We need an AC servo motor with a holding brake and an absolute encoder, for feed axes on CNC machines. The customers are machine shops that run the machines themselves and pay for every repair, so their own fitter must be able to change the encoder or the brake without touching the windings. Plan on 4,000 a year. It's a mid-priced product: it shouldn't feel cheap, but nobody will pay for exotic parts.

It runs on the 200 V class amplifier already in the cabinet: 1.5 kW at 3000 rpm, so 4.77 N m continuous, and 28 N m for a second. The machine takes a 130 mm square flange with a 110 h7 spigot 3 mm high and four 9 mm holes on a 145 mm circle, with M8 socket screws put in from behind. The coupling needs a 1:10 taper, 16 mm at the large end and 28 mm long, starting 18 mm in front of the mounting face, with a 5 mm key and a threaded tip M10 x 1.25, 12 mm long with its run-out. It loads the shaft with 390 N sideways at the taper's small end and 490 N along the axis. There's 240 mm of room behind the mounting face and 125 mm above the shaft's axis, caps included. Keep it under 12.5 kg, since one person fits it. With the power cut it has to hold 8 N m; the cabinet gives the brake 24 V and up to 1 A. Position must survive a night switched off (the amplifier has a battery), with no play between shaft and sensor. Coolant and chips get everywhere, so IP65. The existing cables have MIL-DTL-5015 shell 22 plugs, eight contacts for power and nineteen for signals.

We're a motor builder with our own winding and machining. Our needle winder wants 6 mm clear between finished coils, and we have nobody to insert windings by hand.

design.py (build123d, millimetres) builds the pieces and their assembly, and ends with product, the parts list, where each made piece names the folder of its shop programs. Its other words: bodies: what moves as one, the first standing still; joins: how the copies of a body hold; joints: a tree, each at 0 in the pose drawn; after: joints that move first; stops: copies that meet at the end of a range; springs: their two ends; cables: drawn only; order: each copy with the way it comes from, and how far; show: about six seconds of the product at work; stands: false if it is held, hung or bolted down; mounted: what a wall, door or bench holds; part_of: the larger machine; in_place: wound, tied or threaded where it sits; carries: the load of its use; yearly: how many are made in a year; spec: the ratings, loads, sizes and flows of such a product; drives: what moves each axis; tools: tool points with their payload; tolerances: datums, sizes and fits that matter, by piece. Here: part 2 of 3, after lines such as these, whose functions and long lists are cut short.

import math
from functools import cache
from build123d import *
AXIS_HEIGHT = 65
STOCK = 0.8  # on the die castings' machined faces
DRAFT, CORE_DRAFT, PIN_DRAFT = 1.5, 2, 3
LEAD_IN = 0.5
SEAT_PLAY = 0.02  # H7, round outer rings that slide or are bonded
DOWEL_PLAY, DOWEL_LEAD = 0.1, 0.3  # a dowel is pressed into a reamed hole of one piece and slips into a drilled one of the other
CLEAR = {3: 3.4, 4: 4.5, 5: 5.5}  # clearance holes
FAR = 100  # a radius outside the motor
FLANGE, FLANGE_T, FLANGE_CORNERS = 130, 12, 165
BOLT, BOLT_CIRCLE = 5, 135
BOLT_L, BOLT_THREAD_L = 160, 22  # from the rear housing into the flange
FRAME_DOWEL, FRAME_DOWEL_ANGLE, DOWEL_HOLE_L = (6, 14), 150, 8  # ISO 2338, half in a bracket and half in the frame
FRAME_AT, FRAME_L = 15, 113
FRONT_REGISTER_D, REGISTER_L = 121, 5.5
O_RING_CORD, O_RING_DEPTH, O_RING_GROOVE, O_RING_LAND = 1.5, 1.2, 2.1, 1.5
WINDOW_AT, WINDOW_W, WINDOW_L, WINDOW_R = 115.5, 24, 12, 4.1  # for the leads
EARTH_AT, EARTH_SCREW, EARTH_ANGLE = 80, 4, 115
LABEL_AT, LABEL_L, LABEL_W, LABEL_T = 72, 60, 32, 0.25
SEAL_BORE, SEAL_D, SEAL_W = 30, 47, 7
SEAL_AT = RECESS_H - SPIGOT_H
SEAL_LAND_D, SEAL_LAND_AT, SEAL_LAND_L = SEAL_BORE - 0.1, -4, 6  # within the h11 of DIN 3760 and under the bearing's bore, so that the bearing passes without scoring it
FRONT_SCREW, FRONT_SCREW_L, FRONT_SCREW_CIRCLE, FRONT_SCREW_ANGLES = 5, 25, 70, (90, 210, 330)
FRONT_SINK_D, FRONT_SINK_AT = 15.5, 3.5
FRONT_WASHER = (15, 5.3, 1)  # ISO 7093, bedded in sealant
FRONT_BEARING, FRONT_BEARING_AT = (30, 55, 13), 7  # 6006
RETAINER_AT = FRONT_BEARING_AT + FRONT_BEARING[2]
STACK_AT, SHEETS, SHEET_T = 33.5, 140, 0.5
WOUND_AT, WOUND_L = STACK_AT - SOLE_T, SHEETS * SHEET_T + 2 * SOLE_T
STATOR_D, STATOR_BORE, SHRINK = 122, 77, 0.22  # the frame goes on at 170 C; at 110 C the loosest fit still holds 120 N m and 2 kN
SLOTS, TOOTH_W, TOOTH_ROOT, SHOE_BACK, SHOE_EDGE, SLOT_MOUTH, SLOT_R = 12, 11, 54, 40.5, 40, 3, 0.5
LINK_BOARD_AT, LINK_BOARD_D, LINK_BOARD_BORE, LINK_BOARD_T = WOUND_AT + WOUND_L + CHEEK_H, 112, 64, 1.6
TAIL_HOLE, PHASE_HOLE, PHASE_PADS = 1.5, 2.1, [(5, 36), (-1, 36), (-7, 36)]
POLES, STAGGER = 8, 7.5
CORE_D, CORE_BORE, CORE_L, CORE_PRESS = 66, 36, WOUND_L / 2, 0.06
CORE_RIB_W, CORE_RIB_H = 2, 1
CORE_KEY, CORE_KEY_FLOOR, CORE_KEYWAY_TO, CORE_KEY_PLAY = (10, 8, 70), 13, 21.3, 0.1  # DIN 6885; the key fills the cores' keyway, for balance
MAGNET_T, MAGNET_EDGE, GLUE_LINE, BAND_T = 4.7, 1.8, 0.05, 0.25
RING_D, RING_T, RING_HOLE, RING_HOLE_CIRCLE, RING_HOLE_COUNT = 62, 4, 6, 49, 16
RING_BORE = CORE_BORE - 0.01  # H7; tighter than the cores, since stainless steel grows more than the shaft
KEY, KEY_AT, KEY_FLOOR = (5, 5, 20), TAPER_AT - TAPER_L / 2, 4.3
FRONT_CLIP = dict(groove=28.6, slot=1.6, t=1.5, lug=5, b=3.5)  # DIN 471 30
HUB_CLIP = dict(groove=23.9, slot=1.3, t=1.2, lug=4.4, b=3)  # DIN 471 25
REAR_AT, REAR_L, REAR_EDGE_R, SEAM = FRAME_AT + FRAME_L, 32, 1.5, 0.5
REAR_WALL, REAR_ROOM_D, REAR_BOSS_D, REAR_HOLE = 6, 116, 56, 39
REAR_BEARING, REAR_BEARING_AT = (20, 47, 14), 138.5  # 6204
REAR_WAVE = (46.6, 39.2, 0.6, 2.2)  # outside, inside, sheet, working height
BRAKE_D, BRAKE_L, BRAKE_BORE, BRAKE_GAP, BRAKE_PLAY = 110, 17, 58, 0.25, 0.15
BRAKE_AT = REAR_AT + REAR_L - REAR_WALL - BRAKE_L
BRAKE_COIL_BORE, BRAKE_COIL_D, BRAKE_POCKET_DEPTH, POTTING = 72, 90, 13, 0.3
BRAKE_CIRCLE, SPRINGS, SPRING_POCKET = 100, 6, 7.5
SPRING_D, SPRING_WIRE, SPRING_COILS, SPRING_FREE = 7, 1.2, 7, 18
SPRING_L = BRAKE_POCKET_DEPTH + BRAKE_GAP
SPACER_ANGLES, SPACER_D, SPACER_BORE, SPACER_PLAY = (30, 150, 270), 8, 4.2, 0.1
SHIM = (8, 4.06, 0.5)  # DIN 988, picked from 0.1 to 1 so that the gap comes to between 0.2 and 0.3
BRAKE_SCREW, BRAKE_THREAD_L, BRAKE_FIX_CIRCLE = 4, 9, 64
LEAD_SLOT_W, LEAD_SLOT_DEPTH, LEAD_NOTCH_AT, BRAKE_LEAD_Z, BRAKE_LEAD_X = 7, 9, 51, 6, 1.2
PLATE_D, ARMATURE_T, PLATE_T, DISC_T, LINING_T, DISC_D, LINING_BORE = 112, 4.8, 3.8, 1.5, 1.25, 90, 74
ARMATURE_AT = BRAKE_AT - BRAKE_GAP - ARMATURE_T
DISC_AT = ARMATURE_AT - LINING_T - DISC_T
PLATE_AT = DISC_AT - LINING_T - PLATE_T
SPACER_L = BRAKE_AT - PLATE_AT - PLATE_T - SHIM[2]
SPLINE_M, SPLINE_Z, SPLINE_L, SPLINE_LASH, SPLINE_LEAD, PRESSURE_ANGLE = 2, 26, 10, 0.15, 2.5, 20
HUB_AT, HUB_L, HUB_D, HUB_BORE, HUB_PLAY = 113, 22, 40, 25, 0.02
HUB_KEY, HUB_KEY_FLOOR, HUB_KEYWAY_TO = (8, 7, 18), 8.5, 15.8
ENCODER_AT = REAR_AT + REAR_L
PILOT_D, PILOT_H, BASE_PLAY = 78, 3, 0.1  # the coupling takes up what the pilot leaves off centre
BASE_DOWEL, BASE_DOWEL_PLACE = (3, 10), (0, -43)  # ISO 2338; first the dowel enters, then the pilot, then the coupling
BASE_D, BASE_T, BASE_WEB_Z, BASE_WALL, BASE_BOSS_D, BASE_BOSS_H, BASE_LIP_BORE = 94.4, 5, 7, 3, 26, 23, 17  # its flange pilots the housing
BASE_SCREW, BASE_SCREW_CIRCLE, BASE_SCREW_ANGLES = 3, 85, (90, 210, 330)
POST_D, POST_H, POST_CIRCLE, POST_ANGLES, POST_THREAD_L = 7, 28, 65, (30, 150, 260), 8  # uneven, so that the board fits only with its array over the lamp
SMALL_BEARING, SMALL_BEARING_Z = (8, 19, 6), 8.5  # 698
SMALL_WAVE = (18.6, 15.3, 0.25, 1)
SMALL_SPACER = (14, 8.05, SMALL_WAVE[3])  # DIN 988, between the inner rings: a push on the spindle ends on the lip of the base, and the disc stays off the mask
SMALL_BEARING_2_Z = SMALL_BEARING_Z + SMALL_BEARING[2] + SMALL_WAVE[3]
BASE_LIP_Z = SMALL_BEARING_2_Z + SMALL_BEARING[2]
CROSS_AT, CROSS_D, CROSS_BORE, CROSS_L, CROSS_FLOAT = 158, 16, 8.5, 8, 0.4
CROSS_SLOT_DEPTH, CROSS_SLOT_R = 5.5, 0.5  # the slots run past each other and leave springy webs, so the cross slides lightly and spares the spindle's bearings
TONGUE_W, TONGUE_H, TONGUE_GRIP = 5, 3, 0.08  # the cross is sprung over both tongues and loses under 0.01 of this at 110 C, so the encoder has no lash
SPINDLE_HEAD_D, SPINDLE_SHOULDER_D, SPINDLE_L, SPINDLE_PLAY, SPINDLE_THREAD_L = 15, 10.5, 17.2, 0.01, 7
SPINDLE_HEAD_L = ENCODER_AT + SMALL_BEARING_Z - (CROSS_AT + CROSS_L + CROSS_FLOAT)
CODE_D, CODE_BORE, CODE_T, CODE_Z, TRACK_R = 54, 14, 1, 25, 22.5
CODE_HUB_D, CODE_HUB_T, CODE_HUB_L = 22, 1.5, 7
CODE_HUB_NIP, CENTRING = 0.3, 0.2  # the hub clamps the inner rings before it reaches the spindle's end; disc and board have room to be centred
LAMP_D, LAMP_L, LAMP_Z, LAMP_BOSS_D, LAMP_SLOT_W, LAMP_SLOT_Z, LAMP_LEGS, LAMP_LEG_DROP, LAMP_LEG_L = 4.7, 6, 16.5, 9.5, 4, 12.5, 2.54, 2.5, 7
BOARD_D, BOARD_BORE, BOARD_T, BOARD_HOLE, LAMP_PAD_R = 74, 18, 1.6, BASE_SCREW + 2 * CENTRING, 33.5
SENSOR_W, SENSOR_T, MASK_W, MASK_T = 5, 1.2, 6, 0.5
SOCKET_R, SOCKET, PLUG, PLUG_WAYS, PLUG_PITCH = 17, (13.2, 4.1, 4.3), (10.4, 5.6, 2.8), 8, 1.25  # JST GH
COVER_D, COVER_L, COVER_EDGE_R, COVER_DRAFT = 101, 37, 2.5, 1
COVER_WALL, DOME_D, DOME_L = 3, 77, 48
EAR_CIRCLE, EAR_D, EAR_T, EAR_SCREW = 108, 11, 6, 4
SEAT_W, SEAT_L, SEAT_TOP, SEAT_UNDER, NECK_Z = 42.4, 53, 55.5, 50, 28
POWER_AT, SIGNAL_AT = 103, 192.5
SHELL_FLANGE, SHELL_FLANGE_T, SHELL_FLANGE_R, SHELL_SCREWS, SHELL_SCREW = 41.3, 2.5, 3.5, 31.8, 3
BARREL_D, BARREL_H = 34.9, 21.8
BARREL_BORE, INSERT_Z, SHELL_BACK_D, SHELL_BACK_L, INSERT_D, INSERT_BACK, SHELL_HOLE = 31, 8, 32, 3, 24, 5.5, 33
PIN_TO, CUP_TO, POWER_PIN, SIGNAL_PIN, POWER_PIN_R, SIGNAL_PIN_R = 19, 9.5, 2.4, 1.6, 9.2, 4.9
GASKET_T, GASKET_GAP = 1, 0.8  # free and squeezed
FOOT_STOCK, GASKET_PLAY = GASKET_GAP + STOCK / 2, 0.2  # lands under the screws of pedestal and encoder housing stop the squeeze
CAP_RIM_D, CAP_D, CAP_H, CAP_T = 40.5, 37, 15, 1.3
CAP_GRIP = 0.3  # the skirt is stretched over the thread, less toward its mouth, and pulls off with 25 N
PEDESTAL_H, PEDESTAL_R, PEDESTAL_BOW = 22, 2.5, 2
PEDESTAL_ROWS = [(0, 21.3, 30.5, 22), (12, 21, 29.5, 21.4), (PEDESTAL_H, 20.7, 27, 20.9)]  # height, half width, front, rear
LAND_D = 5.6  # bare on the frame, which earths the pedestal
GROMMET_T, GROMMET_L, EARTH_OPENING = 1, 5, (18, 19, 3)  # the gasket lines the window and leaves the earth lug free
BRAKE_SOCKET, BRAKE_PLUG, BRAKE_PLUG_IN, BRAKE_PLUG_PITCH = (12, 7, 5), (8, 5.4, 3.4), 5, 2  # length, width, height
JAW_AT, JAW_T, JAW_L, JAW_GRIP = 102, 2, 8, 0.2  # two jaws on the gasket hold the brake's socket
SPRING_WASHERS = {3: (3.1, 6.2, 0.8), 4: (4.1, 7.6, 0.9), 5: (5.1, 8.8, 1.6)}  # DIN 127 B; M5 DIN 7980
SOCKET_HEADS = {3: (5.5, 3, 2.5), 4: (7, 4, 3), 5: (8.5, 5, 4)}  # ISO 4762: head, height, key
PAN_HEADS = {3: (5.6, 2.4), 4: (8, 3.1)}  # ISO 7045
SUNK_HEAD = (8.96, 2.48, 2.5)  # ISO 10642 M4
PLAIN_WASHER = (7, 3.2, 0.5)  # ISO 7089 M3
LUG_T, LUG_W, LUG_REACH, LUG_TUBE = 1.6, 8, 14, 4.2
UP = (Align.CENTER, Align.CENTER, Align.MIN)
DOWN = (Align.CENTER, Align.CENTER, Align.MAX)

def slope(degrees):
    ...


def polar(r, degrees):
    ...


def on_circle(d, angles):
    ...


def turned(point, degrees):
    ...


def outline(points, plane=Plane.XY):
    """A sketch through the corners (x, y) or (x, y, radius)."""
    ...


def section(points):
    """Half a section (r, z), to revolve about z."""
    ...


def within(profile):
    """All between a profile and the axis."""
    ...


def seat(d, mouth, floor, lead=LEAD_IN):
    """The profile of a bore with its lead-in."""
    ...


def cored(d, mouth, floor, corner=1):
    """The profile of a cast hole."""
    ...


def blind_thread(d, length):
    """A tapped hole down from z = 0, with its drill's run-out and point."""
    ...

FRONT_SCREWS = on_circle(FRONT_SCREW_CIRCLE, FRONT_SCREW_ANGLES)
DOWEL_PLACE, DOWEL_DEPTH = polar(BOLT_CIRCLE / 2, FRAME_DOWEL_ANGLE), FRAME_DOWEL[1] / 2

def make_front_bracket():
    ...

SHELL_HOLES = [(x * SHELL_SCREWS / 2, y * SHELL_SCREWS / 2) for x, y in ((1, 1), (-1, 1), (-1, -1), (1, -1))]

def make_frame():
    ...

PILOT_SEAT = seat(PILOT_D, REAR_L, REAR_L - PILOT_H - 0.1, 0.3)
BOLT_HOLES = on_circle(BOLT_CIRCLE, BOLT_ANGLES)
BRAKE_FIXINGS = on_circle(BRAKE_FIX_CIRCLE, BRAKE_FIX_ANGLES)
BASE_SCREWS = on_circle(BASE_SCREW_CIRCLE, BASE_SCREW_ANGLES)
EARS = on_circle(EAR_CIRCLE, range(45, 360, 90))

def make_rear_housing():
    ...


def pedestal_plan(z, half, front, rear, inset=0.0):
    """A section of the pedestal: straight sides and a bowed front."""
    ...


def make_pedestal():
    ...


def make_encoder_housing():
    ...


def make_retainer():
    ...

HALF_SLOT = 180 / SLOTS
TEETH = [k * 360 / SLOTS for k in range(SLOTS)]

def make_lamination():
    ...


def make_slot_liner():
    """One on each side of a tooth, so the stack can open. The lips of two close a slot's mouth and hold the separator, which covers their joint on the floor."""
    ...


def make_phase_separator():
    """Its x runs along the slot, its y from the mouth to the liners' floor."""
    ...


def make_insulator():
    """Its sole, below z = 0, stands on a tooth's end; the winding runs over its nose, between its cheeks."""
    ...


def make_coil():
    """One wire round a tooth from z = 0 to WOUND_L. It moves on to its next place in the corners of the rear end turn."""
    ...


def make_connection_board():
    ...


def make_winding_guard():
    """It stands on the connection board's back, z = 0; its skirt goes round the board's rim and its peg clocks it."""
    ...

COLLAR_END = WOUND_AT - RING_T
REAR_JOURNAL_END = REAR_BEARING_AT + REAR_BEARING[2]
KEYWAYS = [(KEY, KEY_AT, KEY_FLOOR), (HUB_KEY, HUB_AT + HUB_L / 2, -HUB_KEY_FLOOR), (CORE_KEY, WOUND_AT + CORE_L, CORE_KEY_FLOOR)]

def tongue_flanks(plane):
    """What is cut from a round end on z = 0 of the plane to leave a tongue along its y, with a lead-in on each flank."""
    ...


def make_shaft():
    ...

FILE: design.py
def core_section(bore):
    with BuildSketch() as profile:
        Circle(CORE_D / 2)
        with PolarLocations(CORE_D / 2, POLES, 180 / POLES - STAGGER / 2):  # the ribs place the magnets
            RectangleRounded(2 * CORE_RIB_H, CORE_RIB_W, 0.3)
        Circle(bore / 2, mode=Mode.SUBTRACT)
        RectangleRounded(CORE_KEY[0] + CORE_KEY_PLAY, CORE_KEYWAY_TO, 0.4, align=(Align.CENTER, Align.MIN), mode=Mode.SUBTRACT)
    return profile.sketch


def make_rotor_core():
    """Its poles stand half the stagger off the keyway; the second core goes on end for end, so one straight key sets both rows."""
    with BuildPart() as core:
        extrude(core_section(CORE_BORE - STOCK), amount=CORE_L)
        revolve(within(seat(CORE_BORE, 0, CORE_L)[:2] + seat(CORE_BORE, CORE_L, 0)[1::-1]), Axis.Z, mode=Mode.SUBTRACT)
    return core.part


def make_magnet():
    inner, side = CORE_D / 2 + GLUE_LINE, CORE_RIB_W / 2 + GLUE_LINE
    foot = math.sqrt(inner**2 - side**2)
    (x0, y0), (x1, y1) = (turned((r, -side), 180 / POLES) for r in (foot, foot + MAGNET_EDGE))
    with BuildPart() as magnet:
        with BuildSketch():
            with BuildLine():
                ThreePointArc((x0, -y0), (inner, 0), (x0, y0))
                Line((x0, y0), (x1, y1))
                ThreePointArc((x1, y1), (CORE_D / 2 + MAGNET_T, 0), (x1, -y1))
                Line((x1, -y1), (x0, -y0))
            make_face()
        extrude(amount=CORE_L)
    return magnet.part


def make_tube(outside, bore, length):
    with BuildPart() as tube:
        with BuildSketch():
            Circle(outside / 2)
            Circle(bore / 2, mode=Mode.SUBTRACT)
        extrude(amount=length)
    return tube.part


def make_rotor_band():
    return make_tube(CORE_D + 2 * (MAGNET_T + BAND_T), CORE_D + 2 * MAGNET_T, WOUND_L)


RING_HOLES = on_circle(RING_HOLE_CIRCLE, [k * 360 / RING_HOLE_COUNT for k in range(RING_HOLE_COUNT)])


def make_balance_ring():
    with BuildPart() as ring:
        revolve(section([(RING_D / 2, 0), (RING_D / 2, RING_T), *seat(RING_BORE, 0, RING_T)[::-1]]), Axis.Z)
        with Locations(*RING_HOLES):  # for balancing putty
            Hole(RING_HOLE / 2)
    return ring.part


# ---------------------------------------------------------------- brake

SPRING_PLACES = on_circle(BRAKE_CIRCLE, range(0, 360, 360 // SPRINGS))
SPACER_PLACES = on_circle(BRAKE_CIRCLE, SPACER_ANGLES)
BRAKE_PILOT = seat(REAR_BOSS_D, BRAKE_L, 0)


def make_brake_body():
    with BuildPart() as body:
        revolve(section([(BRAKE_D / 2, 0), (BRAKE_D / 2, BRAKE_L - LEAD_IN), (BRAKE_D / 2 - LEAD_IN, BRAKE_L), *BRAKE_PILOT]), Axis.Z)
        with BuildSketch():
            Circle(BRAKE_COIL_D / 2)
            Circle(BRAKE_COIL_BORE / 2, mode=Mode.SUBTRACT)
            with Locations(*SPRING_PLACES):
                Circle(SPRING_POCKET / 2)
        extrude(amount=BRAKE_POCKET_DEPTH, mode=Mode.SUBTRACT)
        with Locations((0, BRAKE_CIRCLE / 2, 0)):
            Box(LEAD_SLOT_W, BRAKE_D - BRAKE_COIL_D, LEAD_SLOT_DEPTH, align=UP, mode=Mode.SUBTRACT)
        with Locations(*[Location((x, y, 0), (180, 0, 0)) for x, y in SPACER_PLACES], *[(x, y, BRAKE_L) for x, y in BRAKE_FIXINGS]):
            add(blind_thread(BRAKE_SCREW, BRAKE_THREAD_L), mode=Mode.SUBTRACT)
    return body.part


def make_brake_coil():
    with BuildPart() as coil:
        with BuildSketch(Plane.XY.offset(2 * POTTING)):
            Circle(BRAKE_COIL_D / 2 - POTTING)
            Circle(BRAKE_COIL_BORE / 2 + POTTING, mode=Mode.SUBTRACT)
        extrude(amount=BRAKE_POCKET_DEPTH - 2 * POTTING)
        with Locations(Plane((0, BRAKE_COIL_D / 2, BRAKE_LEAD_Z), x_dir=(1, 0, 0), z_dir=(0, 1, 0))), GridLocations(2 * BRAKE_LEAD_X, 0, 2, 1):  # its two terminals
            Cylinder(0.6, 2)
    return coil.part


def brake_plate_section():
    with BuildSketch() as plate:
        Circle(PLATE_D / 2)
        Circle(BRAKE_BORE / 2, mode=Mode.SUBTRACT)
        with Locations((0, LEAD_NOTCH_AT + LEAD_SLOT_W / 2)):  # for the coil's leads
            SlotCenterToCenter(LEAD_SLOT_W, LEAD_SLOT_W, rotation=90, mode=Mode.SUBTRACT)
    return plate.sketch


def make_armature():
    with BuildPart() as armature:
        extrude(brake_plate_section(), amount=ARMATURE_T)
        with Locations(*SPACER_PLACES):
            Hole((SPACER_D + SPACER_PLAY) / 2)
    return armature.part


def make_brake_plate():
    """Its screws are sunk, so it turns a flat face to the winding."""
    with BuildPart() as plate:
        extrude(brake_plate_section(), amount=PLATE_T)
        with Locations(*[Location((x, y, 0), (180, 0, 0)) for x, y in SPACER_PLACES]):
            CounterSinkHole(CLEAR[BRAKE_SCREW] / 2, SUNK_HEAD[0] / 2, counter_sink_angle=90)
    return plate.part


def spline_section(root, tip, thicker):
    """Involute teeth between two radii, so much thicker than half the pitch."""
    pitch = SPLINE_M * SPLINE_Z / 2
    base = polar(pitch, PRESSURE_ANGLE)[0]
    roll = lambda r: math.tan(a := math.acos(min(base / r, 1))) - a
    flank = lambda r: math.degrees((math.pi * SPLINE_M / 2 + thicker) / (2 * pitch) + roll(pitch) - roll(r))
    with BuildSketch() as teeth:
        with BuildLine():
            for a in (k * 360 / SPLINE_Z for k in range(SPLINE_Z)):
                for side in (1, -1):
                    ThreePointArc(*[polar(r, a + side * flank(r)) for r in (root, pitch, tip)])
                Line(polar(tip, a - flank(tip)), polar(tip, a + flank(tip)))
                Line(polar(root, a + flank(root)), polar(root, a + 360 / SPLINE_Z - flank(root)))
        make_face()
    return teeth.sketch


SPLINE_D = SPLINE_M * (SPLINE_Z + 2)
HUB_OUTSIDE = [(HUB_D / 2 - LEAD_IN, 0), (HUB_D / 2, LEAD_IN), (HUB_D / 2, HUB_L - SPLINE_L), (SPLINE_D / 2, HUB_L - SPLINE_L),
               (SPLINE_D / 2, HUB_L - SPLINE_LEAD), (SPLINE_D / 2 - 2 * SPLINE_M, HUB_L)]  # the teeth run out in a cone that enters the disc
HUB_INSIDE = seat(HUB_BORE, 0, HUB_L)


def make_brake_hub():
    with BuildPart() as hub:
        revolve(section(HUB_OUTSIDE + HUB_INSIDE[::-1]), Axis.Z)
        extrude(spline_section(SPLINE_D / 2 - 2.25 * SPLINE_M, SPLINE_D / 2 + 0.1, 0), amount=HUB_L, mode=Mode.INTERSECT)
        Box(HUB_KEY[0], HUB_KEYWAY_TO, HUB_L, align=(Align.CENTER, Align.MIN, Align.MIN), mode=Mode.SUBTRACT)
    return hub.part


DISC_BORE = SPLINE_D - 3.6 * SPLINE_M  # it passes over the rear bearing


def disc_spline():
    return spline_section(DISC_BORE / 2, SPLINE_D / 2 + 0.3, SPLINE_LASH)


def make_brake_disc():
    with BuildPart() as disc:
        with BuildSketch():
            Circle(DISC_D / 2)
            add(disc_spline(), mode=Mode.SUBTRACT)
        extrude(amount=DISC_T)
    return disc.part


def make_brake_lining():
    return make_tube(DISC_D, LINING_BORE, LINING_T)


def make_brake_spacer():
    return make_tube(SPACER_D, SPACER_BORE, SPACER_L)


def make_brake_spring():
    return make_tube(SPRING_D, SPRING_D - 2 * SPRING_WIRE, SPRING_L)


# ---------------------------------------------------------------- encoder

BASE_PILOT = [((PILOT_D - BASE_PLAY) / 2 - 0.3, -PILOT_H), ((PILOT_D - BASE_PLAY) / 2, 0.3 - PILOT_H), ((PILOT_D - BASE_PLAY) / 2, 0)]
BASE_SEAT = [*seat(SMALL_BEARING[1] + SEAT_PLAY, BASE_WEB_Z, BASE_LIP_Z), (BASE_LIP_BORE / 2, BASE_LIP_Z), (BASE_LIP_BORE / 2, BASE_BOSS_H)]
POSTS = on_circle(POST_CIRCLE, POST_ANGLES)


@cache
def base_casting():
    deck, skirt, lean = BASE_WEB_Z + BASE_WALL, PILOT_D / 2, slope(CORE_DRAFT)
    with BuildPart() as casting:
        revolve(within([(skirt + STOCK / 2, -PILOT_H - STOCK), (skirt + STOCK, -STOCK), (BASE_D / 2, -STOCK), (BASE_D / 2 - BASE_T * lean, BASE_T),
                        (skirt - 0.2, BASE_T, 0.8), (skirt - 0.5, deck, 1), (BASE_BOSS_D / 2 + 0.5, deck, 1.5), (BASE_BOSS_D / 2, BASE_BOSS_H)]), Axis.Z)
        revolve(within(cored(PILOT_D - 2 * BASE_WALL + 1, -PILOT_H - STOCK, BASE_WEB_Z, 1.5)), Axis.Z, mode=Mode.SUBTRACT)
        revolve(within(cored(SMALL_BEARING[1] - STOCK, BASE_WEB_Z, BASE_LIP_Z - STOCK)), Axis.Z, mode=Mode.SUBTRACT)
        for places, d, top in ((POSTS, POST_D, POST_H + STOCK), ([(0, TRACK_R)], LAMP_BOSS_D, BASE_BOSS_H)):
            with Locations(*[(x, y, deck) for x, y in places]):
                Cone(d / 2 + (top - deck) * slope(DRAFT), d / 2, top - deck, align=UP)
    return casting.part


def make_encoder_base():
    with BuildPart() as base:
        add(base_casting())
        revolve(within([*BASE_PILOT, (FAR, 0), (FAR, POST_H)]), Axis.Z, mode=Mode.INTERSECT)
        revolve(within(BASE_SEAT), Axis.Z, mode=Mode.SUBTRACT)
        with Locations(*BASE_SCREWS):
            Hole(CLEAR[BASE_SCREW] / 2)
        with Locations(BASE_DOWEL_PLACE):
            Hole((BASE_DOWEL[0] + DOWEL_PLAY) / 2)
        with Locations(*[(x, y, POST_H) for x, y in POSTS]):
            add(blind_thread(BASE_SCREW, POST_THREAD_L), mode=Mode.SUBTRACT)
        with Locations((0, TRACK_R, LAMP_Z)):
            Cylinder(LAMP_D / 2 + GLUE_LINE, POST_H, align=UP, mode=Mode.SUBTRACT)
        with BuildSketch(Plane.XY.offset(LAMP_SLOT_Z)):  # for the lamp's legs
            with Locations((0, TRACK_R + LAMP_LEG_L / 2)):
                SlotCenterToCenter(LAMP_LEG_L, LAMP_SLOT_W, rotation=90)
        extrude(amount=POST_H, mode=Mode.SUBTRACT)
    return base.part


def make_coupling_cross():
    *mouth, root = seat(TONGUE_W, 0, CROSS_SLOT_DEPTH)
    flank = [*mouth, (*root, CROSS_SLOT_R)]
    slot = flank + [(-x, *rest) for x, *rest in flank[::-1]]
    with BuildPart() as cross:
        add(make_tube(CROSS_D, CROSS_BORE, CROSS_L))
        extrude(outline(slot, Plane.XZ), amount=CROSS_D, both=True, mode=Mode.SUBTRACT)
        extrude(outline([(y, CROSS_L - z, *rest) for y, z, *rest in slot], Plane.YZ), amount=CROSS_D, both=True, mode=Mode.SUBTRACT)
    return cross.part


SPINDLE_D = SMALL_BEARING[0] - SPINDLE_PLAY
SPINDLE_PROFILE = [(SPINDLE_HEAD_D / 2, -SPINDLE_HEAD_L - TONGUE_H), (SPINDLE_HEAD_D / 2, -LEAD_IN), (SPINDLE_SHOULDER_D / 2, -LEAD_IN), (SPINDLE_SHOULDER_D / 2, 0),
                   (SPINDLE_D / 2, 0), (SPINDLE_D / 2, SPINDLE_L - 0.3), (SPINDLE_D / 2 - 0.3, SPINDLE_L)]


def make_encoder_spindle():
    with BuildPart() as spindle:
        revolve(within(SPINDLE_PROFILE), Axis.Z)
        add(tongue_flanks(Plane((0, 0, SPINDLE_PROFILE[0][1]), x_dir=(0, 1, 0), z_dir=(0, 0, -1))), mode=Mode.SUBTRACT)
        with Locations((0, 0, SPINDLE_L)):
            add(blind_thread(BASE_SCREW, SPINDLE_THREAD_L), mode=Mode.SUBTRACT)
    return spindle.part


CODE_SEAT = CODE_Z - BASE_LIP_Z
CODE_HUB_DEPTH = SMALL_BEARING_Z + SPINDLE_L + CODE_HUB_NIP - BASE_LIP_Z
CODE_HUB_FRONT = [(SPINDLE_SHOULDER_D / 2, 0), (SPINDLE_SHOULDER_D / 2, CODE_SEAT - CODE_HUB_T), (CODE_HUB_D / 2, CODE_SEAT - CODE_HUB_T)]
CODE_HUB_REAR = [(CODE_HUB_D / 2, CODE_SEAT), (CODE_BORE / 2 - CENTRING, CODE_SEAT), (CODE_BORE / 2 - CENTRING, CODE_HUB_L - 0.3), (CODE_BORE / 2 - CENTRING - 0.3, CODE_HUB_L)]
CODE_HUB_SEAT = seat(SMALL_BEARING[0] + SPINDLE_PLAY, 0, CODE_HUB_DEPTH, 0.3)


def make_code_hub():
    with BuildPart() as hub:
        revolve(within(CODE_HUB_FRONT + CODE_HUB_REAR), Axis.Z)
        revolve(within(CODE_HUB_SEAT), Axis.Z, mode=Mode.SUBTRACT)
        Hole(CLEAR[BASE_SCREW] / 2)
    return hub.part


def make_code_disc():
    return make_tube(CODE_D, CODE_BORE, CODE_T)


def make_lamp():
    with BuildPart() as lamp:
        Cylinder(LAMP_D / 2, LAMP_L, align=UP)
        fillet(lamp.edges().sort_by(Axis.Z)[-1], 1.5)
        for x in (-LAMP_LEGS / 2, LAMP_LEGS / 2):
            with BuildLine():
                FilletPolyline((x, 0, 0), (x, 0, -LAMP_LEG_DROP), (x, LAMP_LEG_L, -LAMP_LEG_DROP), radius=1)
            with BuildSketch(Plane((x, 0, 0))):
                Circle(0.22)
            sweep()
    return lamp.part


def make_encoder_board():
    with BuildPart() as board:
        with BuildSketch():
            Circle(BOARD_D / 2)
            Circle(BOARD_BORE / 2, mode=Mode.SUBTRACT)
            with Locations(*POSTS):
                Circle(BOARD_HOLE / 2, mode=Mode.SUBTRACT)
        extrude(amount=BOARD_T)
    return board.part


def make_chip(width, thickness):
    with BuildPart() as chip:
        Box(width, width, thickness, align=DOWN)
    return chip.part


def make_harness_plug():
    with BuildPart() as plug:
        with Locations((0, PLUG[1] / 2 - 1, SOCKET[2] / 2)):
            Box(*PLUG)
            with Locations((PLUG[0] / 4, 0, PLUG[2] / 2)):  # its key
                Box(1, PLUG[1], 0.6)
    return plug.part


def make_harness_socket():
    with BuildPart() as socket:
        Box(*SOCKET, align=UP)
        add(make_harness_plug(), mode=Mode.SUBTRACT)
    return socket.part


# ---------------------------------------------------------------- connectors, gaskets, label

POWER_PINS = [*on_circle(2 * POWER_PIN_R, [270 + k * 360 / 7 for k in range(7)]), (0, 0)]
SIGNAL_PINS = [*on_circle(4 * SIGNAL_PIN_R, range(0, 360, 30)), *on_circle(2 * SIGNAL_PIN_R, range(0, 360, 60)), (0, 0)]


def shell_flange(bore):
    with BuildSketch() as flange:
        RectangleRounded(SHELL_FLANGE, SHELL_FLANGE, SHELL_FLANGE_R)
        Circle(bore / 2, mode=Mode.SUBTRACT)
        with Locations(*SHELL_HOLES):
            Circle(CLEAR[SHELL_SCREW] / 2, mode=Mode.SUBTRACT)
    return flange.sketch


def make_receptacle(pins, pin):
    with BuildPart() as receptacle:
        extrude(shell_flange(INSERT_D), amount=SHELL_FLANGE_T)
        revolve(within([(INSERT_D / 2, -INSERT_BACK), (INSERT_D / 2, -SHELL_BACK_L), (SHELL_BACK_D / 2, -SHELL_BACK_L), (SHELL_BACK_D / 2, SHELL_FLANGE_T),
                        (BARREL_D / 2 + 0.5, SHELL_FLANGE_T), (BARREL_D / 2 + 0.5, SHELL_FLANGE_T + 1.5), (BARREL_D / 2 - 0.8, SHELL_FLANGE_T + 1.5),
                        (BARREL_D / 2 - 0.8, SHELL_FLANGE_T + 2.5), (BARREL_D / 2, SHELL_FLANGE_T + 3.3), (BARREL_D / 2, BARREL_H - 0.8), (BARREL_D / 2 - 0.8, BARREL_H)]), Axis.Z)
        with BuildSketch(Plane.XY.offset(INSERT_Z)):
            Circle(BARREL_BORE / 2)
            with Locations((0, -BARREL_BORE / 2)):  # the key that clocks the cable's plug
                Rectangle(2.4, 3, mode=Mode.SUBTRACT)
        extrude(amount=BARREL_H, mode=Mode.SUBTRACT)
        with Locations(*pins):
            Hole(pin / 2)
    return receptacle.part


def make_contact(pin):
    with BuildPart() as contact:
        revolve(within([(pin / 2 + 0.5, -CUP_TO), (pin / 2 + 0.5, -INSERT_BACK), (pin / 2, -INSERT_BACK), (pin / 2, PIN_TO, pin / 3)]), Axis.Z)
    return contact.part


def make_brake_plug():
    """Its nose lies on x = 0, and its leads leave toward +x."""
    with BuildPart() as plug:
        Box(*BRAKE_PLUG, align=(Align.MIN, Align.CENTER, Align.CENTER))
        with Locations((0, BRAKE_PLUG[1] / 4, BRAKE_PLUG[2] / 2)):  # its key
            Box(BRAKE_PLUG[0], 1, 0.6, align=(Align.MIN, Align.CENTER, Align.CENTER))
    return plug.part


def make_brake_socket():
    with BuildPart() as socket:
        with Locations((BRAKE_PLUG_IN, 0, 0)):
            Box(*BRAKE_SOCKET, align=(Align.MAX, Align.CENTER, Align.CENTER))
        add(make_brake_plug(), mode=Mode.SUBTRACT)
    return socket.part


def make_cap():
    """z = 0 lies on the receptacle's rim."""
    skirt, bore = CAP_H - CAP_T, (BARREL_D - CAP_GRIP) / 2
    with BuildPart() as cap:
        revolve(section([(0, 0), (0, CAP_T), (CAP_RIM_D / 2, CAP_T, 0.6), (CAP_RIM_D / 2, 0), (CAP_D / 2 + skirt * slope(0.8), 0, 0.4), (CAP_D / 2, -skirt),
                         (bore + skirt * slope(0.7) + 0.3, -skirt), (bore + (skirt - 1) * slope(0.7), 1 - skirt), (bore, 0, 0.4)]), Axis.Z)
    return cap.part


def make_receptacle_gasket():
    with BuildPart() as gasket:
        extrude(shell_flange(SHELL_HOLE), amount=GASKET_T)
    return gasket.part


def make_pedestal_gasket():
    """Its collar is the grommet of the leads."""
    window = (0, WINDOW_AT - POWER_AT)
    with BuildPart() as gasket:
        with BuildSketch():
            add(pedestal_plan(*PEDESTAL_ROWS[0]))
            with Locations((0, EARTH_AT - POWER_AT + EARTH_OPENING[1] / 2 - LUG_W / 2 - 1)):
                RectangleRounded(*EARTH_OPENING, mode=Mode.SUBTRACT)
            with Locations(*SHELL_HOLES):
                Circle(LAND_D / 2 + GASKET_PLAY, mode=Mode.SUBTRACT)
        extrude(amount=GASKET_T, dir=(0, 0, 1))
        with BuildSketch(), Locations(window):
            RectangleRounded(WINDOW_W, WINDOW_L, WINDOW_R)
        extrude(amount=-GROMMET_L)
        with BuildSketch(Plane.XY.offset(GASKET_T)), Locations(window):
            RectangleRounded(WINDOW_W - 2 * GROMMET_T, WINDOW_L - 2 * GROMMET_T, WINDOW_R - GROMMET_T)
        extrude(amount=-GASKET_T - GROMMET_L, mode=Mode.SUBTRACT)
        face, top = (BRAKE_SOCKET[1] - JAW_GRIP) / 2, GASKET_T + BRAKE_SOCKET[2]
        jaw = [(face, GASKET_T), (face + JAW_T, GASKET_T), (face + JAW_T - 0.3, top), (face + LEAD_IN, top), (face, top - 1)]
        for side in (1, -1):
            extrude(outline([(JAW_AT - POWER_AT + side * y, z) for y, z in jaw], Plane.YZ), amount=JAW_L / 2, both=True)
    return gasket.part


def make_encoder_gasket():
    with BuildPart() as gasket:
        with BuildSketch():
            Circle(COVER_D / 2)
            Rectangle(SEAT_W, SEAT_TOP, align=(Align.CENTER, Align.MIN))
            Circle(COVER_D / 2 - COVER_WALL, mode=Mode.SUBTRACT)
            Rectangle(SEAT_W - 2 * COVER_WALL, SEAT_UNDER, align=(Align.CENTER, Align.MIN), mode=Mode.SUBTRACT)
        extrude(amount=GASKET_T)
    return gasket.part


def make_rating_label():
    with BuildPart() as label:
        with BuildSketch():
            RectangleRounded(LABEL_L, LABEL_W, 2)
        extrude(amount=LABEL_T)
    return label.part


# ---------------------------------------------------------------- standard parts

def shank(d, length):
    return [(0.39 * d, -length), (d / 2, 0.12 * d - length), (d / 2, 0)]


def make_socket_screw(d, length):
    head, height, key = SOCKET_HEADS[d]
    with BuildPart() as screw:
        revolve(within([*shank(d, length), (head / 2, 0), (head / 2, 0.9 * height), (0.45 * head, height)]), Axis.Z)
        with BuildSketch(Plane.XY.offset(height)):
            RegularPolygon(key / 2, 6, major_radius=False)
        extrude(amount=-0.55 * height, mode=Mode.SUBTRACT)
    return screw.part


def make_pan_screw(d, length):
    head, height = PAN_HEADS[d]
    with BuildPart() as screw:
        revolve(within([*shank(d, length), (head / 2, 0), (head / 2, height, 0.5 * height)]), Axis.Z)
        with Locations((0, 0, height)), PolarLocations(0, 2, 45, 180):
            Box(d, 0.25 * d, 0.6 * height, align=DOWN, mode=Mode.SUBTRACT)
    return screw.part


def make_sunk_screw(d, length):
    head, height, key = SUNK_HEAD
    with BuildPart() as screw:
        revolve(within([*shank(d, length)[:2], (d / 2, -height), (head / 2, 0)]), Axis.Z)
        with BuildSketch():
            RegularPolygon(key / 2, 6, major_radius=False)
        extrude(amount=-0.7 * height, mode=Mode.SUBTRACT)
    return screw.part


def make_dowel(d, length):
    with BuildPart() as dowel:
        Cylinder(d / 2, length, align=UP)
        chamfer(dowel.edges().filter_by(GeomType.CIRCLE), d / 10)
    return dowel.part


def make_spring_washer(d):
    bore, outside, thickness = SPRING_WASHERS[d]
    with BuildPart() as washer:
        add(make_tube(outside, bore, thickness))
        with Locations(Location((outside / 2, 0, thickness / 2), (30, 0, 0))):
            Box(outside, 0.3, 4 * thickness, mode=Mode.SUBTRACT)
    return washer.part


def race(bore, outside):
    """The radius over a ball bearing's inner ring."""
    return bore / 2 + 0.16 * (outside - bore)


def ball_track(bore, outside, width, play=0.0):
    """The ring that the balls fill."""
    return Pos(0, 0, width / 2) * Torus((bore + outside) / 4, 0.14 * (outside - bore) + play, mode=Mode.PRIVATE)


def make_inner_ring(bore, outside, width):
    with BuildPart() as ring:
        add(make_tube(2 * race(bore, outside), bore, width))
        chamfer(ring.edges().filter_by(GeomType.CIRCLE).sort_by(SortBy.RADIUS)[:2], 0.3)
        add(ball_track(bore, outside, width, 0.02), mode=Mode.SUBTRACT)
    return ring.part


def make_outer_ring(bore, outside, width):
    """With its balls and seals."""
    seal, rim = race(bore, outside) + 0.03, outside / 2 - 0.12 * (outside - bore)
    face = [(seal, 0.3), (rim, 0.3), (rim, 0), (outside / 2 - 0.3, 0), (outside / 2, 0.3)]
    with BuildPart() as ring:
        revolve(section(face + [(r, width - z) for r, z in face[::-1]]), Axis.Z)
        add(ball_track(bore, outside, width))
    return ring.part


def make_oil_seal():
    """Its closed side lies on z = 0."""
    r, room = SEAL_LAND_D / 2, (SEAL_D - SEAL_LAND_D) / 2
    case = [(0.93, 0), (1, 0.1), (1, 0.9), (0.93, 1), (0.76, 1), (0.72, 0.95), (0.72, 0.28)]
    lip = [(0.3, 0.28), (0.25, 0.42), (0.3, 0.56), (0.3, 0.76), (0.36, 0.8), (0.36, 0.88), (0.3, 0.95), (0.23, 0.95), (0, 0.72), (0.205, 0.28), (0.22, 0)]
    with BuildPart() as seal:
        with BuildSketch(Plane.XZ):
            Polygon(*[(r + a * room, b * SEAL_W) for a, b in case], *[(r + a * SEAL_W, b * SEAL_W) for a, b in lip], align=None)
            with Locations((r + 0.34 * SEAL_W, 0.66 * SEAL_W)):  # garter spring
                Circle(0.07 * SEAL_W)
        revolve(axis=Axis.Z)
    return seal.part


def o_ring_bore(register_d):
    return round(register_d - 2 * O_RING_CORD)


def make_o_ring(register_d):
    with BuildPart() as ring:
        Torus((o_ring_bore(register_d) + O_RING_CORD) / 2, O_RING_CORD / 2)
    return ring.part


def make_wave_washer(outside, bore, thickness, height):
    wave = (height - thickness) / 2
    rim = lambda d: Edge.make_spline([(*polar(d / 2, a), wave + polar(wave, 3 * a)[0]) for a in range(0, 360, 10)], periodic=True)
    with BuildPart() as washer:
        extrude(Face.make_surface_from_curves(rim(bore), rim(outside)), amount=thickness, dir=(0, 0, 1))
    return washer.part

def make_circlip(groove, slot, t, lug, b):
    inner, gap, wide, hole = groove / 2, 4.2, 4, 2
    across = (gap + wide) / 2
    down = math.sqrt((inner + lug - hole) ** 2 - across**2)
    with BuildPart() as ring:
        with BuildSketch():
            with Locations((0, 0.2 * b)):
                Circle(inner + 0.8 * b)
            with Locations((-across, -0.6 * inner), (across, -0.6 * inner)):
                Rectangle(wide, inner + lug, align=(Align.CENTER, Align.MAX))
            Circle(inner + lug, mode=Mode.INTERSECT)
            Circle(inner, mode=Mode.SUBTRACT)
            Rectangle(gap, inner + 2 * lug, align=(Align.CENTER, Align.MAX), mode=Mode.SUBTRACT)
            with Locations((-across, -down), (across, -down)):
                Circle(hole / 2, mode=Mode.SUBTRACT)
        extrude(amount=t)
    return ring.part


def make_key(width, height, length):
    with BuildPart() as key:
        with BuildSketch():
            SlotOverall(length, width)
        extrude(amount=height)
        chamfer(key.edges().group_by(Axis.Z)[0] + key.edges().group_by(Axis.Z)[-1], 0.3)
    return key.part


def make_earth_lug():
    with BuildPart() as lug:
        with BuildSketch():
            Circle(LUG_W / 2)
            Rectangle(LUG_REACH / 2 + 1, LUG_TUBE, align=(Align.MIN, Align.CENTER))
            Circle(EARTH_SCREW / 2 + 0.15, mode=Mode.SUBTRACT)
        extrude(amount=LUG_T)
        with BuildSketch(Plane.YZ.offset(LUG_REACH)):
            with Locations((0, LUG_TUBE / 2)):
                Circle(LUG_TUBE / 2)
        extrude(amount=-LUG_REACH / 2)
        with BuildSketch(Plane.YZ.offset(LUG_REACH)):
            with Locations((0, LUG_TUBE / 2)):
                Circle(1.3)
        extrude(amount=1 - LUG_REACH / 2, mode=Mode.SUBTRACT)
    return lug.part


# ---------------------------------------------------------------- assembly

MOTOR = Location(Plane((0, 0, AXIS_HEIGHT), x_dir=(-1, 0, 0), z_dir=(0, 1, 0)))
FORWARD = Rot(0, 180, 0)
WOUND_END = WOUND_AT + WOUND_L
BOARD_AT = ENCODER_AT + POST_H
FRAME_TOP = AXIS_HEIGHT + FLANGE / 2
POWER_SEAT = FRAME_TOP + GASKET_GAP + PEDESTAL_H
SIGNAL_SEAT = AXIS_HEIGHT + SEAT_TOP
POWER, SIGNAL = Pos(0, POWER_AT, POWER_SEAT + GASKET_GAP), Pos(0, SIGNAL_AT, SIGNAL_SEAT + GASKET_GAP)
EARTH = Pos(0, EARTH_AT, FRAME_TOP) * Rot(0, 0, EARTH_ANGLE)
SQUEEZE = (GASKET_T - GASKET_GAP) / 2
BRAKE_JOINT = Pos(BRAKE_SOCKET[0] / 2 - BRAKE_PLUG_IN, JAW_AT, FRAME_TOP - SQUEEZE + GASKET_T + BRAKE_SOCKET[2] / 2)


def at(z, x=0, y=0):
    return MOTOR * Pos(x, y, z)


def in_keyway(z, floor):
    return MOTOR * Location(Plane((0, floor, z), x_dir=(0, 0, 1), z_dir=(0, floor, 0)))


if __name__ == "__main__":
    lamination, liner, separator, insulator, coil = make_lamination(), make_slot_liner(), make_phase_separator(), make_insulator(), make_coil()
    core, magnet, balance_ring = make_rotor_core(), make_magnet(), make_balance_ring()
    lining, spacer, spring = make_brake_lining(), make_brake_spacer(), make_brake_spring()
    small_inner, small_outer = make_inner_ring(*SMALL_BEARING), make_outer_ring(*SMALL_BEARING)
    cap, gasket, power_contact, signal_contact = make_cap(), make_receptacle_gasket(), make_contact(POWER_PIN), make_contact(SIGNAL_PIN)
    washer_m3, washer_m5, plain_washer = make_spring_washer(SHELL_SCREW), make_spring_washer(BOLT), make_tube(*PLAIN_WASHER)
    rows = [at(WOUND_AT) * Rot(0, 0, -STAGGER / 2), at(WOUND_AT + CORE_L) * Rot(0, 0, STAGGER / 2)]
    on_washer = SHELL_FLANGE_T + PLAIN_WASHER[2]
    on_shell = on_washer + SPRING_WASHERS[SHELL_SCREW][2]
    o_ring_z = O_RING_LAND + O_RING_GROOVE / 2

    assembly = Compound(children=[
        at(0) * make_front_bracket(),  # Front bracket-1
        at(FRAME_AT) * make_frame(),  # Frame-1
        at(REAR_AT) * make_rear_housing(),  # Rear housing-1
        at(ENCODER_AT + GASKET_GAP) * make_encoder_housing(),  # Encoder housing-1
        Pos(0, POWER_AT, FRAME_TOP + GASKET_GAP) * make_pedestal(),  # Pedestal-1
        at(FRAME_AT + o_ring_z) * make_o_ring(FRONT_REGISTER_D),  # Front O-ring-1
        at(REAR_AT - o_ring_z) * make_o_ring(STATOR_D),  # Rear O-ring-1
        *[at(z - DOWEL_DEPTH, *DOWEL_PLACE) * make_dowel(*FRAME_DOWEL) for z in (FRAME_AT, REAR_AT)],  # Frame dowel
        *[at(ENCODER_AT, *p) * washer_m5 for p in BOLT_HOLES],  # Bolt washer
        *[at(ENCODER_AT + SPRING_WASHERS[BOLT][2], *p) * make_socket_screw(BOLT, BOLT_L) for p in BOLT_HOLES],  # Body bolt
        Location(Plane((-FLANGE / 2, LABEL_AT, AXIS_HEIGHT), x_dir=(0, -1, 0), z_dir=(-1, 0, 0))) * make_rating_label(),  # Rating label-1

        *[at(STACK_AT + k * SHEET_T) * lamination for k in range(SHEETS)],  # Lamination
        *[at(WOUND_AT) * Rot(0, 0, a + HALF_SLOT) * liner for a in TEETH],  # Slot liner
        *[at(WOUND_END) * Rot(0, 0, a + HALF_SLOT) * FORWARD * liner for a in TEETH],  # Slot liner
        *[at(WOUND_AT + WOUND_L / 2) * Rot(0, 0, a + HALF_SLOT) * Rot(0, 90, 0) * separator for a in TEETH],  # Phase separator
        *[at(WOUND_AT) * Rot(0, 0, a) * FORWARD * insulator for a in TEETH],  # Insulator
        *[at(WOUND_END) * Rot(0, 0, a) * insulator for a in TEETH],  # Insulator
        *[at(WOUND_AT) * Rot(0, 0, a) * coil for a in TEETH],  # Coil
        at(LINK_BOARD_AT) * make_connection_board(),  # Connection board-1
        at(LINK_BOARD_AT + LINK_BOARD_T) * make_winding_guard(),  # Winding guard-1

        at(0) * make_shaft(),  # Shaft-1
        in_keyway(*KEYWAYS[0][1:]) * make_key(*KEY),  # Output key-1
        in_keyway(*KEYWAYS[2][1:]) * make_key(*CORE_KEY),  # Core key-1
        *[place * core for place in (at(WOUND_AT), at(WOUND_END) * FORWARD)],  # Rotor core
        *[row * Rot(0, 0, k * 360 / POLES) * magnet for row in rows for k in range(POLES)],  # Magnet
        at(WOUND_AT) * make_rotor_band(),  # Rotor band-1
        *[at(z) * balance_ring for z in (COLLAR_END, WOUND_END)],  # Balance ring

        at(SEAL_AT + SEAL_W) * FORWARD * make_oil_seal(),  # Oil seal-1
        at(FRONT_BEARING_AT) * make_inner_ring(*FRONT_BEARING),  # Front bearing inner ring-1
        at(FRONT_BEARING_AT) * make_outer_ring(*FRONT_BEARING),  # Front bearing outer ring-1
        at(FRONT_BEARING_AT - FRONT_CLIP["t"]) * make_circlip(**FRONT_CLIP),  # Front circlip-1
        at(RETAINER_AT) * make_retainer(),  # Retainer-1
        *[at(FRONT_SINK_AT, *p) * FORWARD * make_tube(*FRONT_WASHER) for p in FRONT_SCREWS],  # Front washer
        *[at(FRONT_SINK_AT - FRONT_WASHER[2], *p) * FORWARD * make_socket_screw(FRONT_SCREW, FRONT_SCREW_L) for p in FRONT_SCREWS],  # Front screw
        at(REAR_BEARING_AT) * make_inner_ring(*REAR_BEARING),  # Rear bearing inner ring-1
        at(REAR_BEARING_AT) * make_outer_ring(*REAR_BEARING),  # Rear bearing outer ring-1
        at(REAR_JOURNAL_END) * make_wave_washer(*REAR_WAVE),  # Rear wave washer-1

        at(BRAKE_AT) * make_brake_body(),  # Brake body-1
        at(BRAKE_AT) * make_brake_coil(),  # Brake coil-1
        *[at(BRAKE_AT - BRAKE_GAP, *p) * spring for p in SPRING_PLACES],  # Brake spring
        at(ARMATURE_AT) * make_armature(),  # Armature-1
        at(DISC_AT) * make_brake_disc(),  # Brake disc-1
        *[at(z) * lining for z in (DISC_AT - LINING_T, DISC_AT + DISC_T)],  # Brake lining
        at(PLATE_AT) * make_brake_plate(),  # Brake plate-1
        *[at(BRAKE_AT - SPACER_L, *p) * spacer for p in SPACER_PLACES],  # Brake spacer
        *[at(PLATE_AT + PLATE_T, *p) * make_tube(*SHIM) for p in SPACER_PLACES],  # Brake shim
        *[at(PLATE_AT, *p) * FORWARD * make_sunk_screw(BRAKE_SCREW, 20) for p in SPACER_PLACES],  # Plate screw
        *[at(REAR_AT + PILOT_SEAT[-1][1], *p) * make_socket_screw(BRAKE_SCREW, 10) for p in BRAKE_FIXINGS],  # Brake screw
        at(HUB_AT) * Rot(0, 0, 180) * make_brake_hub(),  # Brake hub-1
        in_keyway(*KEYWAYS[1][1:]) * make_key(*HUB_KEY),  # Hub key-1
        at(HUB_AT + HUB_L) * make_circlip(**HUB_CLIP),  # Hub circlip-1

        at(CROSS_AT) * make_coupling_cross(),  # Coupling cross-1
        at(ENCODER_AT - REAR_WALL, *BASE_DOWEL_PLACE) * make_dowel(*BASE_DOWEL),  # Encoder dowel-1
        at(ENCODER_AT) * make_encoder_base(),  # Encoder base-1
        *[at(ENCODER_AT + BASE_T, *p) * make_socket_screw(BASE_SCREW, 10) for p in BASE_SCREWS],  # Base screw
        at(ENCODER_AT + SMALL_BEARING_Z) * make_encoder_spindle(),  # Encoder spindle-1
        *[at(ENCODER_AT + z) * small_inner for z in (SMALL_BEARING_Z, SMALL_BEARING_2_Z)],  # Encoder bearing inner ring
        *[at(ENCODER_AT + z) * small_outer for z in (SMALL_BEARING_Z, SMALL_BEARING_2_Z)],  # Encoder bearing outer ring
        at(ENCODER_AT + SMALL_BEARING_Z + SMALL_BEARING[2]) * make_wave_washer(*SMALL_WAVE),  # Encoder wave washer-1
        at(ENCODER_AT + SMALL_BEARING_Z + SMALL_BEARING[2]) * make_tube(*SMALL_SPACER),  # Encoder spacer-1
        at(ENCODER_AT + BASE_LIP_Z) * make_code_hub(),  # Code hub-1
        at(ENCODER_AT + CODE_Z) * make_code_disc(),  # Code disc-1
        at(ENCODER_AT + BASE_LIP_Z + CODE_HUB_L) * make_socket_screw(BASE_SCREW, 8),  # Hub screw-1
        at(ENCODER_AT + LAMP_Z, 0, TRACK_R) * make_lamp(),  # Infrared lamp-1
        at(BOARD_AT) * make_encoder_board(),  # Encoder board-1
        at(BOARD_AT, 0, TRACK_R) * make_chip(SENSOR_W, SENSOR_T),  # Photodiode array-1
        at(BOARD_AT - SENSOR_T, 0, TRACK_R) * make_chip(MASK_W, MASK_T),  # Slit mask-1
        at(BOARD_AT + BOARD_T, 0, SOCKET_R) * make_harness_socket(),  # Harness socket-1
        at(BOARD_AT + BOARD_T, 0, SOCKET_R) * make_harness_plug(),  # Harness plug-1
        *[at(BOARD_AT + BOARD_T, *p) * make_pan_screw(BASE_SCREW, 8) for p in POSTS],  # Board screw
        at(ENCODER_AT - SQUEEZE) * make_encoder_gasket(),  # Encoder gasket-1
        *[at(ENCODER_AT + GASKET_GAP + EAR_T, *p) * make_socket_screw(EAR_SCREW, 12) for p in EARS],  # Housing screw

        Pos(0, POWER_AT, FRAME_TOP - SQUEEZE) * make_pedestal_gasket(),  # Pedestal gasket-1
        BRAKE_JOINT * make_brake_socket(),  # Brake socket-1
        BRAKE_JOINT * make_brake_plug(),  # Brake plug-1
        EARTH * make_earth_lug(),  # Earth lug-1
        EARTH * Pos(0, 0, LUG_T) * make_spring_washer(EARTH_SCREW),  # Earth washer-1
        EARTH * Pos(0, 0, LUG_T + SPRING_WASHERS[EARTH_SCREW][2]) * make_pan_screw(EARTH_SCREW, 6),  # Earth screw-1
        *[place * Pos(0, 0, -GASKET_GAP - SQUEEZE) * gasket for place in (POWER, SIGNAL)],  # Receptacle gasket
        POWER * make_receptacle(POWER_PINS, POWER_PIN),  # Power receptacle-1
        *[POWER * Pos(*p) * power_contact for p in POWER_PINS],  # Power contact
        SIGNAL * make_receptacle(SIGNAL_PINS, SIGNAL_PIN),  # Encoder receptacle-1
        *[SIGNAL * Pos(*p) * signal_contact for p in SIGNAL_PINS],  # Signal contact
        *[POWER * Pos(*p, SHELL_FLANGE_T) * plain_washer for p in SHELL_HOLES],  # Pedestal plain washer
        *[POWER * Pos(*p, on_washer) * washer_m3 for p in SHELL_HOLES],  # Pedestal washer
        *[POWER * Pos(*p, on_shell) * make_pan_screw(SHELL_SCREW, 32) for p in SHELL_HOLES],  # Pedestal screw
        *[SIGNAL * Pos(*p, SHELL_FLANGE_T) * plain_washer for p in SHELL_HOLES],  # Receptacle plain washer
        *[SIGNAL * Pos(*p, on_washer) * washer_m3 for p in SHELL_HOLES],  # Receptacle washer
        *[SIGNAL * Pos(*p, on_shell) * make_pan_screw(SHELL_SCREW, 10) for p in SHELL_HOLES],  # Receptacle screw
        *[place * Pos(0, 0, BARREL_H) * cap for place in (POWER, SIGNAL)],  # Cap
    ])


# ---------------------------------------------------------------- wiring

PHASE_D, BRAKE_WIRE_D, SIGNAL_WIRE_D, LAMP_WIRE_D = 2.3, 1.5, 1, 0.8  # over the insulation
LEAD_AT, PHASE_LANES = LINK_BOARD_AT + LINK_BOARD_T + PHASE_D / 2, (3.5, -3.5, -6.5)  # all leads pass the window in one row
TOP, BOTTOM, REAR, FRONT, LEFT, RIGHT = (0, 0, 1), (0, 0, -1), (0, 1, 0), (0, -1, 0), (-1, 0, 0), (1, 0, 0)
# The leads lie in loops in the pedestal, so that the receptacle lifts 40 for soldering, and the pedestal with it for the brake's plug:
# places from the receptacle's axis on the frame's top, and headings toward the contacts
SLACK = {
    "red": [(0, 15.5, 6, 1, -0.1, 0.9), (11, 10.5, 8.5, 1.4, -1.2, -0.3), (16.5, 1, 5.5, 0.1, -1, -0.4), (11, -9, 3, -0.9, -0.5, -0.1), (-2, -9, 3.5, -0.9, 0.4, 0.5)],
    "white": [(1, 12, 8, -0.4, -0.2, 0.5), (-11, 9, 11.5, -0.8, -0.3, -0.3), (-16.5, 2.5, 5, 0, -0.7, -0.5), (-12, -7.5, 3, 0.7, -0.6, 0.2), (-3, -10, 7.5, 0.8, 0.2, 0.7)],
    "black": [(4, 11, 6.5, -0.5, -0.5, 0.6), (-16, 0, 9.5, -0.3, -0.8, -0.3), (-15, -8, 7.5, 0.7, -1.1, -0.1), (-1.5, -12, 5.5, 0.9, 0.4, -0.1), (5.5, -7, 8.5, 0.5, 0.4, 0.7)],
    "green": [(-10.5, 3, 8.5, -0.2, 0.8, 0.1), (-11, 11.5, 5.5, 0.3, 0.9, -0.8), (-6.5, 14.5, -1, 0.8, -0.1, -0.8), (3, 12, -3.5, 0.9, -0.3, 0.3), (9.5, 6.5, 5, 0, -0.6, 0.7)],
    "yellow to plug": [(-1, 11, 4.5, -0.1, -1.6, 1.3), (-1.5, 3, 10, 0, -0.8, 0.5), (0.5, -5, 15, 0.4, -0.5, 0.3), (10.5, -8.5, 16, 0.9, 0.2, -0.3), (16.5, -3.5, 9.5, -0.1, 0.8, -1.1)],
    "blue to plug": [(1, 11, 4.5, -0.1, -1, 0.7), (0.5, 2.5, 9, 0, -0.9, 0.4), (2, -6.5, 13.5, 0.4, -0.7, 0.4), (11.5, -11, 15.5, 0.9, 0.1, -0.3), (16.5, -5.5, 9, -0.2, 0.7, -0.8)],
    "yellow from socket": [(-14, -4, 5, -0.4, -0.9, 0.1), (-6, -16, 5, 1.2, -0.5, 0.2), (3.5, -13, 6, 1.2, 1.1, -0.1), (7, -4, 6.5, 0.1, 1.3, 0.1), (6.5, 3, 7, -0.3, 0.9, 0.3)],
    "blue from socket": [(-10, -3, 3.5, -0.8, -0.4, 0.2), (-12.5, -10.5, 15, 0.4, -0.5, 0.9), (-6.5, -14, 18, 0.7, -0.2, -0.1), (0.5, -13, 14.5, 0.6, 0.5, -0.7), (1, -7, 8.5, -0.4, 0.7, -0.5), (-5, -1, 7.5, -0.8, 0.6, 0.3)],
}
# The harness hangs in a loop in the dome, so that the housing comes off before it is unplugged: up and back from the plug, and heading
LOOP_R, LOOP_TURNS = 3.9, ((0, 0, 1), (-13, 4.5, -1))
HARNESS_LOOP = [*[(up + way * LOOP_R * s, back + LOOP_R * (1 - c), (0, s, way * c)) for up, back, way in LOOP_TURNS for c, s in on_circle(2, range(0, 181, 60))],
                (5, 11.5, (0, -0.15, 1))]


def placed(x, y, z):
    return -x, z, AXIS_HEIGHT + y


def wire(d, colour, *stations):
    return {"d": d, "finish": f"{colour} plastic", "through": [["frame", list(point), list(way)] for point, way in stations]}


def cup(place, pin):
    return tuple((place * Pos(*pin, -CUP_TO)).position)


def slack(lead):
    return [((x, POWER_AT + y, FRAME_TOP + z), way) for x, y, z, *way in SLACK[lead]]


def phase_lead(phase, pin, colour):
    """From its hole in the connection board, up under the guard and through the window."""
    (x, y), lane = PHASE_PADS[phase], PHASE_LANES[phase]
    return wire(PHASE_D, colour, (placed(x, y, LEAD_AT), TOP), (placed(lane, TOOTH_ROOT - 5, LEAD_AT), TOP), (placed(lane, STATOR_D / 2, LEAD_AT), TOP),
                *slack(colour), (cup(POWER, POWER_PINS[pin]), TOP))


def at_brake_joint(x, side):
    return tuple((BRAKE_JOINT * Pos(x, side * BRAKE_PLUG_PITCH / 2, 0)).position)


def brake_lead(side, colour):
    """From the coil through the brake's notches and the window to the plug."""
    x, notch = side * BRAKE_LEAD_X, BRAKE_D / 2 - BRAKE_WIRE_D
    return wire(BRAKE_WIRE_D, colour, (placed(x, BRAKE_COIL_D / 2 + 1, BRAKE_AT + BRAKE_LEAD_Z), TOP), (placed(x, notch - 0.5, BRAKE_AT), (0, -1, 0.2)),
                (placed(x, notch + 1.5, PLATE_AT), (0, -1, 0.2)), (placed(x, STATOR_D / 2, LEAD_AT), TOP), *slack(f"{colour} to plug"), (at_brake_joint(BRAKE_PLUG[0], side), LEFT))


def brake_pigtail(side, pin, colour):
    return wire(BRAKE_WIRE_D, colour, (at_brake_joint(BRAKE_PLUG_IN - BRAKE_SOCKET[0], side), LEFT), *slack(f"{colour} from socket"), (cup(POWER, POWER_PINS[pin]), TOP))


def harness_wire(x, pin):
    y, z = SOCKET_R + PLUG[1] - 1, BOARD_AT + BOARD_T + SOCKET[2] / 2
    return wire(SIGNAL_WIRE_D, "grey", *[(placed(x, y + up, z + back), way) for up, back, way in HARNESS_LOOP], (cup(SIGNAL, pin), TOP))


HARNESS_PINS = sorted(SIGNAL_PINS[k] for k in (0, 1, 2, 4, 5, 6, 13, 14))
cables = [
    phase_lead(0, 6, "red"),
    phase_lead(1, 0, "white"),
    phase_lead(2, 1, "black"),
    wire(PHASE_D, "green", (tuple((EARTH * Pos(LUG_REACH, 0, LUG_TUBE / 2)).position), (*polar(1, EARTH_ANGLE), 0)), *slack("green"), (cup(POWER, POWER_PINS[2]), TOP)),
    brake_lead(1, "yellow"),
    brake_lead(-1, "blue"),
    brake_pigtail(1, 3, "yellow"),
    brake_pigtail(-1, 5, "blue"),
    *[harness_wire((PLUG_WAYS / 2 - 0.5 - k) * PLUG_PITCH, pin) for k, pin in enumerate(HARNESS_PINS)],
    *[wire(LAMP_WIRE_D, colour, (placed(x, TRACK_R + LAMP_LEG_L, ENCODER_AT + LAMP_Z - LAMP_LEG_DROP), TOP),
           (placed(x, LAMP_PAD_R, ENCODER_AT + LAMP_Z + 2), REAR), (placed(x, LAMP_PAD_R, BOARD_AT), REAR))
      for x, colour in ((LAMP_LEGS / 2, "red"), (-LAMP_LEGS / 2, "black"))],
]


# ---------------------------------------------------------------- product

def copies(name, count, first=1):
    return [f"{name}-{k}" for k in range(first, first + count)]


def made(name, material, finish, **more):
    return {name: {"folder": name.lower().replace(" ", "_"), "material": material, "finish": finish, **more}}


def put(what, way=None, travel=40):
    return {"put": [what] if isinstance(what, str) else what, **({"from": list(way), "travel": travel} if way else {})}


def bearing(name, copy=1):
    return [f"{name} inner ring-{copy}", f"{name} outer ring-{copy}"]


def socket_screw(d, length, finish="blackened steel"):
    return {"bought": f"ISO4762 M{d}x{length}", "finish": finish}


def pan_screw(d, length, finish="zinc steel"):
    return {"bought": f"ISO7045 M{d}x{length}", "finish": finish}


def part(name, material, finish, grams, **more):
    return {"bought": name, "material": material, "finish": finish, "grams": grams, **more}


DIE_CAST, MILD, BLACK, NBR = "aluminium A380", "mild steel S235", "#1d1c22 paint", "rubber NBR"
FRONT_BALLS = "deep-groove ball bearing 6006-2RS, 30 x 55 x 13"
POWER_SHELL = "box receptacle MIL-DTL-5015 MS3102R22-23P, 8 contacts size 12, 23 A continuous, 500 V"
SIGNAL_SHELL = "box receptacle MIL-DTL-5015 MS3102R22-14P, 19 contacts size 16"
WASHER_M3 = "spring lock washer M3, DIN 127 B, 3.1 x 6.2 x 0.8"
